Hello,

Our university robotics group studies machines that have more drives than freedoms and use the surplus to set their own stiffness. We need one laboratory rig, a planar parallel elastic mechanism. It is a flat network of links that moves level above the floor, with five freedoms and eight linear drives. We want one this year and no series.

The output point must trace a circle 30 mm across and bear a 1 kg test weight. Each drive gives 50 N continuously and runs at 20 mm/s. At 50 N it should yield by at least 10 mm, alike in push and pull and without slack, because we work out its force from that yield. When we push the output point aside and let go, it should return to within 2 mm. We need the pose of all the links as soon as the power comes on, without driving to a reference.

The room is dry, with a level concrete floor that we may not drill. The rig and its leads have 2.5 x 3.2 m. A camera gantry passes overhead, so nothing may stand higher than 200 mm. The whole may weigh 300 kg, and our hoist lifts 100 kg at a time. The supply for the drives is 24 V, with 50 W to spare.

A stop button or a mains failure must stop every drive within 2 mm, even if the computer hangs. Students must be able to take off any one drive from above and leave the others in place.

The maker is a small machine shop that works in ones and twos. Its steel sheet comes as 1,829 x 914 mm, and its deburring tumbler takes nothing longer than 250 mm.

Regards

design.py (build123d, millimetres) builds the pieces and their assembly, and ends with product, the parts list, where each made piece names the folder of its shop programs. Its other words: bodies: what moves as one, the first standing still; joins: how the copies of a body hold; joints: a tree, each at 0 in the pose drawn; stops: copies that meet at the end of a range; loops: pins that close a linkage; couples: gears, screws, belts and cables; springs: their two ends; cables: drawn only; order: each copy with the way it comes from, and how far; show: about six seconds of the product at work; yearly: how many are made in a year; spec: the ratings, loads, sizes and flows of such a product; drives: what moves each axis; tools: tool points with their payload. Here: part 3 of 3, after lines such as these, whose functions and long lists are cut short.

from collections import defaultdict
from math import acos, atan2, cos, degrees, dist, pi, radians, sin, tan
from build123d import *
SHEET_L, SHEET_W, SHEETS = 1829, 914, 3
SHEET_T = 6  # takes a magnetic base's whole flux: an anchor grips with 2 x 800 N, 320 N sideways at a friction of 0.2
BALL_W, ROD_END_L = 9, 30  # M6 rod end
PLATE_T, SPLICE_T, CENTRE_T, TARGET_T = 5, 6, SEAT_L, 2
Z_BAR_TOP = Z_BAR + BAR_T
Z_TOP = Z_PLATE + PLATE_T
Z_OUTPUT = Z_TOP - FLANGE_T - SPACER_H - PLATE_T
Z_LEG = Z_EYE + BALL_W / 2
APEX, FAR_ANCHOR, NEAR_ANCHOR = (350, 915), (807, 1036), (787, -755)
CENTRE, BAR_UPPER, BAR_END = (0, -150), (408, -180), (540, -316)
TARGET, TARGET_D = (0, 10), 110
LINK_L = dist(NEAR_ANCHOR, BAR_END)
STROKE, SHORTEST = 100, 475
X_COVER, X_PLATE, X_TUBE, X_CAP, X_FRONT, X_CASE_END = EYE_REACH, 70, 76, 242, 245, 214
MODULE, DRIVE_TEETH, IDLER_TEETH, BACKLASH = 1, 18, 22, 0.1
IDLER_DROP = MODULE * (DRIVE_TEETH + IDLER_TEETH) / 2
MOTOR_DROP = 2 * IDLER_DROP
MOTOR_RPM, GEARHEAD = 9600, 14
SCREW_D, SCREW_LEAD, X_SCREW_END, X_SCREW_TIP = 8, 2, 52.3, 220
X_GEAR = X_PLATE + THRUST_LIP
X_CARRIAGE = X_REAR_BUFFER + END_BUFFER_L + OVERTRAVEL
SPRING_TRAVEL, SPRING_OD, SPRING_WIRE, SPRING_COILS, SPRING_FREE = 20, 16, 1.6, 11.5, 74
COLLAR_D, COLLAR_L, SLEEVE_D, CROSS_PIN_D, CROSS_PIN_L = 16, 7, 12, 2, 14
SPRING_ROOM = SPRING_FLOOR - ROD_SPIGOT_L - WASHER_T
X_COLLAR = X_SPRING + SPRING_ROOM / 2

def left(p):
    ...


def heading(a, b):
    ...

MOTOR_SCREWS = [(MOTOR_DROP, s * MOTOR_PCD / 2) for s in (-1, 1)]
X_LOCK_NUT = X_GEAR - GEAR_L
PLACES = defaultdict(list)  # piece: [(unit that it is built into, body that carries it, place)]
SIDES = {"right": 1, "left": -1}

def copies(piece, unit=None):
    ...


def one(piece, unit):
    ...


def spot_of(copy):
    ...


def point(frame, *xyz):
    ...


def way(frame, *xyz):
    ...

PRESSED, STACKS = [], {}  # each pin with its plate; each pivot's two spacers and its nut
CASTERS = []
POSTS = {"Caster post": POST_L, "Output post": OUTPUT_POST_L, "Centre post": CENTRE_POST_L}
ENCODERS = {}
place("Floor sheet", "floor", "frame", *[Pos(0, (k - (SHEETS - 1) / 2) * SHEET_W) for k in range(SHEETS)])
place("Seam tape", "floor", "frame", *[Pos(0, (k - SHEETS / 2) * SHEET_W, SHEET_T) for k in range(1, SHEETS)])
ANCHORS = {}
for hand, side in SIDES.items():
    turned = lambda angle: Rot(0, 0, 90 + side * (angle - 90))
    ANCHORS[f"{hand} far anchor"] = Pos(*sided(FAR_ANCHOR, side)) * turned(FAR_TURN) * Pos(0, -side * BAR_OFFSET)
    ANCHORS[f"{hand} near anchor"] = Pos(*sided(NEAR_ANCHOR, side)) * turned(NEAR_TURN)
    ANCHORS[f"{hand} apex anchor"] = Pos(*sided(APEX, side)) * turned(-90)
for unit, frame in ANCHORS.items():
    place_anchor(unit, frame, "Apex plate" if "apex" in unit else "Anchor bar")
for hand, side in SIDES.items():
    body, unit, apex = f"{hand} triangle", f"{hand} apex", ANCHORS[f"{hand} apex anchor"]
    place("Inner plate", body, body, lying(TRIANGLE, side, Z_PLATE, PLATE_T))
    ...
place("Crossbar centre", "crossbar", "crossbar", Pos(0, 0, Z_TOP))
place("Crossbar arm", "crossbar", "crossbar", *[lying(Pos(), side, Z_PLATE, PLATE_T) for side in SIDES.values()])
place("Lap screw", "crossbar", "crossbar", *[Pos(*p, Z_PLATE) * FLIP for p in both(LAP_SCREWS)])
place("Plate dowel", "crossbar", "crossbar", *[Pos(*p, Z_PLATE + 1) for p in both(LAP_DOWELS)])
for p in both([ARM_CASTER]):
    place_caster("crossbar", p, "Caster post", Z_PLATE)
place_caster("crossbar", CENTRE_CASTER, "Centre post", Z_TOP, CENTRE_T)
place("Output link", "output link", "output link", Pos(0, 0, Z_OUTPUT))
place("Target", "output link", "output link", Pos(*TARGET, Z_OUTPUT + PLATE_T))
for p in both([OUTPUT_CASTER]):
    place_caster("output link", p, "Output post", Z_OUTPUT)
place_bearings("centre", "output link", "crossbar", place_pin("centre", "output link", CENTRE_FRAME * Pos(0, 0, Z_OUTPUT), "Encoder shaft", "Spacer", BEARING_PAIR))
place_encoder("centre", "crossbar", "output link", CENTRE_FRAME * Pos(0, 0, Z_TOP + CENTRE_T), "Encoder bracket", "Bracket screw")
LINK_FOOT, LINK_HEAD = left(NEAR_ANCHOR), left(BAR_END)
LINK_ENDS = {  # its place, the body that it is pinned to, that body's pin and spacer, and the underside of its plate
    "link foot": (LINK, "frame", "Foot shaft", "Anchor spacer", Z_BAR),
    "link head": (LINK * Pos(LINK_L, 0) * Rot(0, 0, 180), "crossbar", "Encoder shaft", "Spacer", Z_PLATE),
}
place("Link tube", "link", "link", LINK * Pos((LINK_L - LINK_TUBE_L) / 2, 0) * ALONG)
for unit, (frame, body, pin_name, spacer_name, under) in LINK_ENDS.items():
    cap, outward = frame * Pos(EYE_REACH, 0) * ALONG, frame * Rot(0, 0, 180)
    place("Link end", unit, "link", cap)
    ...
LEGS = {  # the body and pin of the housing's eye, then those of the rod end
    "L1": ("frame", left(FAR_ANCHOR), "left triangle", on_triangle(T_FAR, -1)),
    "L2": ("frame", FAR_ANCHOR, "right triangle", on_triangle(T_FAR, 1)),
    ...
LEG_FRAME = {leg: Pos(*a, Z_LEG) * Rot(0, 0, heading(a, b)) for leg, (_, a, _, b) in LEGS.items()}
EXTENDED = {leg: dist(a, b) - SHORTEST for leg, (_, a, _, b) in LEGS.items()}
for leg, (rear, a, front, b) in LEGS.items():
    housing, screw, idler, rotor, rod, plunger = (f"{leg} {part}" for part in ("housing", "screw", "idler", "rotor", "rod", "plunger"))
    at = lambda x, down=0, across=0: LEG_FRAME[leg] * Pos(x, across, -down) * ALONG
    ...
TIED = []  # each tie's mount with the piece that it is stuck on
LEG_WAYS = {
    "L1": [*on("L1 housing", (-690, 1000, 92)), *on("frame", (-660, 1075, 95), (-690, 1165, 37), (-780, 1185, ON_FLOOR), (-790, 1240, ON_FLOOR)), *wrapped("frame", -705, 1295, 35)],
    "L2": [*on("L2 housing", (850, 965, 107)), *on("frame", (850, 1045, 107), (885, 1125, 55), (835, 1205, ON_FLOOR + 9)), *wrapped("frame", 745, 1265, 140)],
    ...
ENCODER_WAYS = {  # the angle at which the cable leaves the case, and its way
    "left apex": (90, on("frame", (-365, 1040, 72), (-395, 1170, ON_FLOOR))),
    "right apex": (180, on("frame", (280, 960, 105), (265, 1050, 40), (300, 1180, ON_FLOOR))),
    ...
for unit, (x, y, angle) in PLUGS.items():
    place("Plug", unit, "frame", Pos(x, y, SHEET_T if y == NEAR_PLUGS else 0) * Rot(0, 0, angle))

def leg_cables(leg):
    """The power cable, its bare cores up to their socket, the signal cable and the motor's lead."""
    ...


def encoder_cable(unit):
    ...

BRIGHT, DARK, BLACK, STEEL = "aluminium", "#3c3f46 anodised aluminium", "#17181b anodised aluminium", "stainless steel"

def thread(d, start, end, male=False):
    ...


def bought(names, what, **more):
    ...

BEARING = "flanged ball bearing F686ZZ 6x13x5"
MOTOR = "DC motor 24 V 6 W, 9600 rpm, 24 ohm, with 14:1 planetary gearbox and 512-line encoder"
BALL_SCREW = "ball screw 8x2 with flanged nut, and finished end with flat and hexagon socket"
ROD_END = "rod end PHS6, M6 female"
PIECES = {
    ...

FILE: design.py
    **bought("Inner ring", BEARING, material="steel", finish="steel", grams=1), **bought("Outer ring", BEARING, material="steel", finish="steel", grams=2),
    **bought("Motor case", MOTOR, material="steel", finish="blackened steel", grams=210, threads=[thread(3, (0, y, 0), (0, y, 6)) for _, y in MOTOR_SCREWS]),
    **bought("Motor shaft", MOTOR, material="steel", finish="steel", grams=7),
    **bought("Ball screw", BALL_SCREW, material="steel", finish="steel", grams=55, threads=[thread(5, (0, 0, X_SCREW_END), (0, 0, X_LOCK_NUT + 1), True)]),
    **bought("Ball nut", BALL_SCREW, material="steel", finish="steel", grams=20),
    **bought("Rod end", ROD_END, material="steel", finish="zinc steel", grams=20, threads=[thread(6, (-ROD_END_L, 0, 0), (12 - ROD_END_L, 0, 0))]),
    **bought("Rod end ball", ROD_END, material="steel", finish="chrome", grams=5),
    **bought("Nose bush", "steel-backed PTFE plain bush 20x22x10", material="steel", finish="steel", grams=5),
    **bought("Ball bushing", "linear ball bushing LM6 6x12x19", material="steel", finish="steel", grams=8),
    **bought("Plug", "D-sub 15 plug with hood and cable clamp, 5 A", material="ABS", finish="black plastic", grams=25),
    **bought("Power grommet", "rubber grommet for 4.5 mm cable, 7 mm hole", material="rubber", finish="black rubber", grams=0.3),
    **bought("Signal grommet", "rubber grommet for 3 mm cable, 5.5 mm hole", material="rubber", finish="black rubber", grams=0.2),
    **bought("Leg cable tie, Encoder cable tie", "self-adhesive tie mount 19x19 with cable tie 2.5", material="nylon", finish="black plastic", grams=1),
    **bought("Cable wrap", "PVC tape 19 mm, wound round two cables", material="PVC", finish="black plastic", grams=2),
    **bought("Rear buffer", "urethane rubber damper ring 9x15x8, 80 Shore A", material="rubber", finish="black rubber", grams=1.1),
    **bought("Front buffer", "urethane rubber damper ring 19.5x27x8, 70 Shore A", material="rubber", finish="black rubber", grams=2.5),
    **bought("Buffer", "urethane rubber damper ring 6x11x8, 80 Shore A", material="rubber", finish="black rubber", grams=0.7),
    **bought("Base bolt", "ISO4762 M8x16", finish=STEEL), **bought("Post screw", "ISO7380 M6x16", finish=STEEL), **bought("Lap screw", "ISO4762 M4x12"),
    **bought("Splice screw, Link side screw", "ISO7380 M4x10", finish="blackened steel"), **bought("Link screw", "ISO7380 M4x12", finish=STEEL),
    **bought("Bracket screw", "ISO7380 M4x10", finish=STEEL), **bought("Link end screw", "ISO4762 M4x40"),
    **bought("Encoder screw", "ISO7380 M3x6"), **bought("Board screw, Bearing cap screw", "ISO7380 M3x8"), **bought("Housing screw", "ISO7380 M3x6", finish="blackened steel"),
    **bought("Hub screw, Gear screw", "ISO4026 M3x4"), **bought("Eye screw", "ISO10642 M4x12"), **bought("Motor screw, Carriage screw", "ISO10642 M3x10"),
    **bought("Gear cover screw", "ISO4762 M3x30"), **bought("Motor cover screw, Nut screw", "ISO7380 M3x10"), **bought("Clamp screw", "ISO7380 M3x12", finish="blackened steel"),
    **bought("Cross screw", "ISO4762 M4x6", finish=STEEL),
    **bought("Pivot nut", "ISO7040 M6"), **bought("Jam nut", "ISO4035 M6"), **bought("Screw lock nut", "ISO7040 M5"),
    **bought("Plate dowel, Bracket dowel, Eye dowel", "ISO2338 4x10"), **bought("Idler pin", "ISO2338 6x30"), **bought("Spool pin", "ISO2338 2x14"),
    **bought("Cover insert", "INSERT M3x6"), **bought("Stop washer", "ISO7089 M8"), **bought("Limit magnet", "MAGNET 5x3"),
}

BODIES = {"frame": []}
for piece, rows in PLACES.items():
    for name, (_, body, _) in zip(copies(piece), rows):
        BODIES.setdefault(body, []).append(name)

# ---------------------------------------------------------------- joins
def pairs(firsts, seconds, how):
    """Each of the first copies with its own second one, or all of them with a single one."""
    return [[a, seconds[k % len(seconds)], how] for k, a in enumerate(firsts)]


# Set screws and the screws of motor, bearing cap, nut, carriage and spring tube go in with thread-locking compound, which is not listed
SHEET_COPIES = copies("Floor sheet")
JOINS = [[tape, sheet, "glue"] for k, tape in enumerate(copies("Seam tape")) for sheet in SHEET_COPIES[k:k + 2]]
JOINS += [[base, SHEET_COPIES[0 if "near" in unit else -1], "magnet"] for unit in ANCHORS for base in copies("Magnetic base", unit)]
JOINS += [["Target-1", "Output link-1", "glue"], *([*pair, "press"] for pair in PRESSED)]
JOINS += pairs(copies("Plate dowel", "crossbar") + copies("Bracket dowel", "centre"), copies("Crossbar centre"), "press")
JOINS += pairs(copies("Outer ring", "centre"), copies("Crossbar centre"), "glue") + [[*pair, "glue"] for pair in TIED]
for hand in SIDES:
    JOINS += pairs(copies("Plate dowel", f"{hand} triangle"), copies("Splice plate", f"{hand} triangle"), "press")
    JOINS += pairs(copies("Outer ring", f"{hand} apex"), copies("Apex plate", f"{hand} apex anchor"), "glue")
    JOINS += pairs(copies("Bracket dowel", f"{hand} apex"), copies("Apex plate", f"{hand} apex anchor"), "press")
for unit in LINK_ENDS:
    JOINS += pairs(copies("Outer ring", unit), copies("Eye", unit), "glue") + pairs(copies("Link end", unit), copies("Link tube"), "glue")
    JOINS += pairs(copies("Bracket dowel", unit) + copies("Eye dowel", unit), copies("Link end", unit), "press")
for leg in LEGS:
    JOINS += pairs(copies("Outer ring", f"{leg} rear"), copies("Eye", leg), "glue") + pairs(copies("Thrust outer ring", leg), copies("Gear plate", leg), "glue")
    JOINS += pairs(copies("Ball bushing", leg), copies("Rod", leg) + copies("Spring tube", leg), "glue")
    JOINS += pairs(copies("Rear buffer", leg), copies("Bearing cap", leg), "glue") + pairs(copies("Limit board", leg), copies("Housing tube", leg), "glue")
    for inner, outer in (("Idler pin", "Gear plate"), ("Nose bush", "Front cap"), ("Cover insert", "Motor cover"), ("Limit magnet", "Carriage"),
                         ("Spool pin", "Spool"), ("Buffer", "Spring shaft"), ("Front buffer", "Rod")):
        JOINS += pairs(copies(inner, leg), copies(outer, leg), "press")

# ---------------------------------------------------------------- joints
UPRIGHT, DOWNWARD = [0, 0, 1], [0, 0, -1]
# With all legs fighting at their peak, an apex anchor takes 242 N of the 320 N that it holds.
THRUST, PEAK_THRUST = 50, 120  # N at 0.114 A, and at the drivers' limit of 0.2 A
SPEED = round(MOTOR_RPM / GEARHEAD / 60 * SCREW_LEAD * (24 - 2.74) / 24, 1)  # at 50 N, where 0.114 A through 24 ohm takes 2.74 V


def hinge(name, on, moves, at, axis=UPRIGHT, **more):
    return {"name": name, "type": "hinge", "on": on, "moves": moves, "at": list(at), "axis": axis, **more}


# The passive pivots have no range of their own: the legs' strokes swing the apexes 8, the link 19, the centre 21
# and the link's head 28 degrees at most. They are listed as free hinges
JOINTS = [
    hinge("left apex", "frame", "left triangle", (*left(APEX), Z_BAR_TOP)),
    hinge("right apex", "frame", "right triangle", (*APEX, Z_BAR_TOP)),
    hinge("link foot", "frame", "link", (*LINK_FOOT, Z_LEG)),
    hinge("link head", "link", "crossbar", (*LINK_HEAD, Z_LEG)),
    hinge("centre", "crossbar", "output link", (*CENTRE, Z_TOP)),
    *({"name": name, "type": "ball", "on": body, "moves": name, "at": centre, "axis": UPRIGHT, "slack": True} for name, body, centre in CASTERS),
]
LOOPS, COUPLES, DRIVES, SPRINGS, STOPS = [], [], [], [], []
for leg, (rear, a, front, b) in LEGS.items():
    housing, screw, idler, rotor, rod, plunger = (f"{leg} {part}" for part in ("housing", "screw", "idler", "rotor", "rod", "plunger"))
    frame, out, axis = LEG_FRAME[leg], EXTENDED[leg], way(LEG_FRAME[leg], 1, 0, 0)
    station = lambda x: point(frame, x + out, 0, 0)
    screw_gear, motor_gear = copies("Drive gear", leg)
    # Eight drives share five freedoms: a leg reaches the ends of its stroke with the others moving too. Driven alone, it
    # loads the springs, and L3 and L9 then stall on their buffers. Each range is listed by itself
    JOINTS += [
        hinge(f"{leg} swing", rear, housing, (*a, Z_LEG)),
        {"name": leg, "type": "slide", "on": housing, "moves": rod, "at": station(X_CARRIAGE), "axis": axis, "range": [round(-out, 1), round(STROKE - out, 1)]},
        {"name": f"{leg} spring", "type": "slide", "on": rod, "moves": plunger, "at": station(X_COLLAR), "axis": axis, "range": [-SPRING_TRAVEL, SPRING_TRAVEL]},
        hinge(screw, housing, screw, point(frame, X_PLATE, 0, 0), axis),
        hinge(idler, housing, idler, point(frame, X_GEAR, 0, -IDLER_DROP), axis),
        hinge(rotor, housing, rotor, point(frame, X_TUBE, 0, -MOTOR_DROP), axis),
    ]
    LOOPS.append({"between": [plunger, front], "at": [*b, Z_LEG], "axis": UPRIGHT, "type": "ball"})
    COUPLES += [
        {"follows": screw, "drive": leg, "ratio": -360 / SCREW_LEAD, "between": [one("Ball screw", leg), one("Ball nut", leg)], "unit": True},
        {"follows": idler, "drive": screw, "ratio": -DRIVE_TEETH / IDLER_TEETH, "between": [one("Idler gear", leg), screw_gear]},
        {"follows": rotor, "drive": idler, "ratio": -IDLER_TEETH / DRIVE_TEETH, "between": [motor_gear, one("Idler gear", leg)]},
    ]
    DRIVES.append({"joint": leg, "by": [one("Motor case", leg), one("Motor shaft", leg)], "rated": THRUST, "peak": PEAK_THRUST, "speed": SPEED, "brake": False})
    SPRINGS += [{"copy": name, "from": [rod, station(X_COLLAR + s * SPRING_ROOM / 2)], "to": [plunger, station(X_COLLAR + s * COLLAR_L / 2)]}
                for s, name in zip((-1, 1), copies("Coil spring", leg))]
    STOPS += [{"joint": f"{leg} spring", "at": s * SPRING_TRAVEL, "between": [buffer, one(stop, leg)]}
              for s, buffer, stop in zip((-1, 1), copies("Buffer", leg), ("Stop washer", "Spring tube"))]


# ---------------------------------------------------------------- order of assembly
def put(names, origin=UPRIGHT, travel=30):
    return {"put": list(names), "from": origin, "travel": travel}


def group(name, steps, origin=UPRIGHT, travel=120):
    return [{"group": name, "steps": steps}, put([f"@{name}"], origin, travel)]


def bearing_steps(unit):
    lower, upper = sorted(zip(copies("Inner ring", unit), copies("Outer ring", unit)), key=lambda pair: spot_of(pair[0]).position.Z)
    return [put(lower, DOWNWARD, 10), put(copies("Bearing shim", unit), UPRIGHT, 10), put(upper, UPRIGHT, 10)]


def pins_in(*plates):
    return [name for name, plate_name in PRESSED if plate_name in plates and not name.startswith("Apex shaft")]


def caster_steps(body):
    steps = [put([name for piece in POSTS for name in copies(piece, body)], DOWNWARD), put(copies("Post screw", body))]
    for cup, ball, nut in zip(*(copies(piece, body) for piece in ("Caster cup", "Caster ball", "Jam nut"))):
        steps += group(f"{cup} with its nut", [{"put": [cup, ball]}, put([nut], travel=15)], DOWNWARD, 30)
    return steps


def encoder_steps(unit, bracket_name, screw_name):
    steps = [{"put": copies(bracket_name, unit)}, put(copies("Encoder case", unit) + copies("Encoder hub", unit)), put(copies("Encoder screw", unit), DOWNWARD, 10)]
    lower, upper = (put([name], way(ENCODERS[unit], 0, 1, 0), 10) for name in copies("Hub screw", unit))
    return [put(copies("Encoder coupling", unit), travel=15), lower, *group(f"{unit} encoder", steps, travel=60), put(copies(screw_name, unit)), upper]


def pivot_steps(units, between, origin=UPRIGHT):
    """On each pivot's pin a spacer, then what is carried, the second spacer and the nut, all from one side."""
    first, second, nuts = zip(*(STACKS[unit] for unit in units))
    return [put(first, origin, 50), *between, put(second, origin, 25), put(nuts, origin, 20)]


def link_end_steps(unit):
    frame = LINK_ENDS[unit][0]
    inward, outward = (way(frame, s, 0, 0) for s in (1, -1))
    steps = [{"put": copies("Link end", unit)}, put(copies("Eye dowel", unit), outward), put(copies("Eye", unit), outward), put(copies("Link end screw", unit), inward, 45), *bearing_steps(unit)]
    return [*group(f"{unit} eye", steps, outward, 40), put(copies("Bracket dowel", unit), travel=15),
            *(put([name], way(frame, 0, s, 0), 15) for name, s in zip(copies("Link side screw", unit), (1, -1)))]

def leg_steps(leg):
    frame = LEG_FRAME[leg]
    ahead, behind, sides = way(frame, 1, 0, 0), way(frame, -1, 0, 0), [way(frame, 0, s, 0) for s in (1, -1)]
    of = lambda *pieces: [name for piece in pieces for name in copies(piece, leg)]
    from_sides = lambda piece: [put(of(piece)[k::2], side, 15) for k, side in enumerate(sides)]
    rear_bushing, front_bushing = of("Ball bushing")
    rear_spring, front_spring = of("Coil spring")
    rear_buffer, front_buffer = of("Buffer")
    rear_bearing, front_bearing = zip(of("Thrust inner ring"), of("Thrust outer ring"))
    (screw_gear, motor_gear), (screw_gear_screw, motor_gear_screw) = of("Drive gear"), of("Gear screw")
    power_clamp, signal_clamp = of("Cable clamp")
    return [
        {"put": of("Gear plate")}, put(of("Idler pin"), behind), put(rear_bearing, ahead, 20), put(front_bearing, ahead, 15),
        put(of("Bearing cap"), ahead, 10), put(of("Bearing cap screw"), ahead, 15), put(of("Rear buffer"), ahead, 10),
        *group(f"{leg} screw and rod", [{"put": of("Carriage")}, put(of("Limit magnet"), DOWNWARD, 10), put(of("Rod"), ahead), *from_sides("Carriage screw"), put([rear_bushing], ahead),
                                        put(of("Front buffer"), ahead, 175), put(of("Ball screw", "Ball nut"), behind, 140), put(of("Nut screw"), behind)], ahead, 45),
        # The gear's set screw is run down to the flat; a key holds the ball screw while its nut is tightened, and the set screw is then locked.
        put([screw_gear], behind), put([screw_gear_screw], sides[0], 15), put(of("Screw lock nut"), behind), put(of("Housing tube"), ahead, 320),
        *group(f"{leg} nose", [{"put": of("Front cap")}, put(of("Nose bush"), ahead)], ahead, 160), *from_sides("Housing screw"),
        put(of("Limit board"), DOWNWARD, 60), put(of("Board screw"), DOWNWARD, 15),
        put(of("Motor case", "Motor shaft"), ahead), put(of("Motor screw"), behind),
        put([motor_gear], behind), put([motor_gear_screw], sides[0], 15), put(of("Idler gear"), behind),
        # All three sockets lie in the open beyond the motor's end. The motor's lead and the leg's two cables, with their grommets on, are plugged in;
        # the power cable is laid in sideways between board and motor. The cover goes over them, and the cables are clamped to it.
        put(of("Power grommet", "Signal grommet"), DOWNWARD, 60),
        *group(f"{leg} motor cover", [{"put": of("Motor cover")}, put(of("Cover insert"), behind)], DOWNWARD, 60), put(of("Motor cover screw"), DOWNWARD, 15),
        put([power_clamp]), put([signal_clamp], sides[0]), put(of("Clamp screw"), DOWNWARD, 15),
        *group(f"{leg} gear cover", [{"put": of("Gear cover")}, put(of("Eye"), behind), put(of("Eye screw"), ahead, 35), *bearing_steps(f"{leg} rear")], behind, 35),
        put(of("Gear cover screw"), behind, 35), put(of("Stop washer"), ahead), put([rear_spring], ahead),
        *group(f"{leg} spool", [{"put": of("Spring shaft")}, put(of("Spool"), behind, 135), put(of("Spool pin"), sides[0], 20),
                                put([rear_buffer], behind, 80), put([front_buffer], ahead, 95)], ahead, 100), put([front_spring], ahead, 120),
        *group(f"{leg} spring tube", [{"put": of("Spring tube")}, put([front_bushing], ahead)], ahead, 200), *from_sides("Cross screw"),
        put(of("Jam nut"), ahead), put(of("Rod end", "Rod end ball"), ahead),
    ]


# Pins are pressed in, and the two apexes closed, on the bench; every nut and bolt that goes on over the floor is driven from above.
# Each plate's casters are levelled and locked while its pivots are still loose.
ORDER = [{"put": SHEET_COPIES[:1]}, *(put([sheet]) for sheet in SHEET_COPIES[1:]), put(copies("Seam tape"))]
for unit in ANCHORS:
    ORDER += [put(base) for base in zip(copies("Magnetic base", unit), copies("Base knob", unit))]
    for bar in copies("Anchor bar", unit):
        ORDER += [*group(unit, [{"put": [bar]}, put(pins_in(bar), DOWNWARD, 65)]), put(copies("Base bolt", unit))]
for hand in SIDES:
    body, unit, anchor = f"{hand} triangle", f"{hand} apex", f"{hand} apex anchor"
    plates = copies("Inner plate", body) + copies("Outer plate", body)
    ORDER += [
        *group(body, [
            {"put": copies("Splice plate", body)}, put(copies("Plate dowel", body)), put(plates), put(copies("Splice screw", body)),
            put(pins_in(*plates), DOWNWARD, 50), put(copies("Apex shaft", unit), travel=50),
            *pivot_steps([unit], group(anchor, [{"put": copies("Apex plate", anchor)}, put(copies("Bracket dowel", unit)), *bearing_steps(unit)], DOWNWARD, 40), DOWNWARD),
            *caster_steps(body)]),
        put(copies("Base bolt", anchor)), *encoder_steps(unit, "Encoder bracket", "Bracket screw")]
CROSSBAR_STEPS = [{"put": copies("Crossbar centre")}, put(copies("Plate dowel", "crossbar"), DOWNWARD), put(copies("Bracket dowel", "centre")), *bearing_steps("centre"),
                  put(copies("Crossbar arm"), DOWNWARD), put(copies("Lap screw"), DOWNWARD), put(pins_in(*copies("Crossbar arm")), DOWNWARD, 50), *caster_steps("crossbar")]
ORDER += [
    *group("middle", [{"put": copies("Output link")}, put(pins_in("Output link-1"), DOWNWARD, 50), put(copies("Target")), *caster_steps("output link"),
                      *pivot_steps(["centre"], group("crossbar", CROSSBAR_STEPS))]),
    *encoder_steps("centre", "Encoder bracket", "Bracket screw"),
    *pivot_steps(LINK_ENDS, group("link", [{"put": copies("Link tube")}, *(step for unit in LINK_ENDS for step in link_end_steps(unit))])),
    *(step for unit in LINK_ENDS for step in encoder_steps(unit, "Link bracket", "Link screw")),
]
for leg in LEGS:
    ORDER += pivot_steps([f"{leg} rear", f"{leg} front"], group(f"leg {leg}", leg_steps(leg)))
ORDER += [put(copies("Leg cable tie") + copies("Encoder cable tie")), {"put": copies("Cable wrap"), "in_place": "wound"}, put(copies("Plug"))]


# ---------------------------------------------------------------- the show
def strokes(dx, dy, turn=0, left_turn=0, right_turn=0):
    """The eight strokes, with relaxed springs, that move the target by (dx, dy) and turn the output link and the triangles."""
    def swung(pivot, angle, to=None):
        return Pos(*(to or pivot)) * Rot(0, 0, angle) * Pos(-pivot[0], -pivot[1])

    output = swung(TARGET, turn, (TARGET[0] + dx, TARGET[1] + dy))
    centre = point(output, *CENTRE)[:2]
    reach, arm = dist(LINK_FOOT, centre), dist(LINK_HEAD, CENTRE)
    elbow = heading(LINK_FOOT, centre) + degrees(acos((reach ** 2 + LINK_L ** 2 - arm ** 2) / (2 * reach * LINK_L)))
    head = point(Pos(*LINK_FOOT) * Rot(0, 0, elbow), LINK_L, 0)[:2]
    moved = {"frame": Pos(), "output link": output, "crossbar": swung(CENTRE, heading(head, centre) - heading(LINK_HEAD, CENTRE), centre),
             "left triangle": swung(left(APEX), left_turn), "right triangle": swung(APEX, right_turn)}
    return {leg: round(dist(point(moved[rear], *a), point(moved[front], *b)) - dist(a, b), 1) for leg, (rear, a, front, b) in LEGS.items()}


CIRCLE_R, CIRCLE_STEPS, ROCK, SWING = 15, 12, 2, 1.3
LAP_POSES = [strokes(CIRCLE_R * sin(a), CIRCLE_R * (1 - cos(a)), -ROCK * sin(a), SWING * (sin(a) + cos(a) - 1), SWING * (sin(a) - cos(a) + 1))
             for a in (2 * pi * k / CIRCLE_STEPS for k in range(CIRCLE_STEPS + 1))]
SHOW = [{"move": after, "seconds": round(max(abs(after[leg] - before[leg]) for leg in LEGS) / SPEED + 0.005, 2), "steady": True}
        for before, after in zip(LAP_POSES, LAP_POSES[1:])]

ROBOT_GRAMS = 32000
FLOOR_GRAMS = round(SHEETS * SHEET_L * SHEET_W * SHEET_T * 7.85e-3, -3)  # the steel sheets that it stands on

product = {
    "name": "Planar parallel elastic mechanism",
    "yearly": 1,
    "pieces": PIECES,
    "bodies": BODIES,
    "joins": JOINS,
    "joints": JOINTS,
    "loops": LOOPS,
    "couples": COUPLES,
    "stops": STOPS,
    "springs": SPRINGS,
    "drives": DRIVES,
    "tools": [{"on": "Output link-1", "at": [*TARGET, Z_OUTPUT + PLATE_T], "payload_kg": 1}],  # it carries only its target; a test weight rests on the casters
    # The controller, in a cabinet of its own, has two rails, a stop button and a stop relay, whose coil runs on the mains:
    #   24 V from a fused 150 W supply, through one pole of the stop relay to eight H-bridges, each limited to 0.2 A,
    #   and through another to the eight limit boards, 25 mA each, so that no running motor can feed them after a stop;
    #   5 V 1.5 A from a supply of its own, which stays on after a stop, for the encoders and the controller's inputs.
    # Each leg's motor: H-bridge, the leg's plug, power cable (6 x 0.14 mm2), socket J1 of the limit board, its relays K1 and K2, J2, motor lead.
    # A relay is held up by the 24 V through its Hall switch, which conducts only while the magnet is away. Dropped, it opens its motor line and shorts
    # the motor through a diode; a second diode lets the leg back off. The stop button, a mains loss, a pulled plug or a dead switch drop it too.
    # Shorted through its 24 ohm, a rotor of 12 g cm2 has a time constant of 50 ms: a leg at full speed stops in 1.5 mm. There are no holding brakes or fans.
    # Each relay's second contact closes a controller input to ground, by the same power cable; an open input reads as a limit.
    # Each motor's encoder: 5 V and a counter input, from the keyed socket on the motor's end by the signal cable (4 cores) to the same plug.
    # Each of the five pivot encoders: 5 V and an SSI input, by its own cable (6 cores) and plug.
    # The pivot encoders are absolute, and are zeroed once against measured pin distances, so the pose is known at power-up.
    # The legs are then homed one by one at 2 mm/s, each on its nearer Hall switch, while the others follow the pose; after that the counts limit the strokes.
    # A spring's travel is its pins' distance less its stroke; at 15 mm (58 N) the controller drops the stop relay, and all legs stop before a spool's buffer meets.
    "cables": [*(line for leg in LEGS for line in leg_cables(leg)), *(encoder_cable(unit) for unit in ENCODERS)],
    "order": ORDER,
    "show": SHOW,
    "spec": {"grams": ROBOT_GRAMS + FLOOR_GRAMS, "volts": 24, "watts": 50},
}
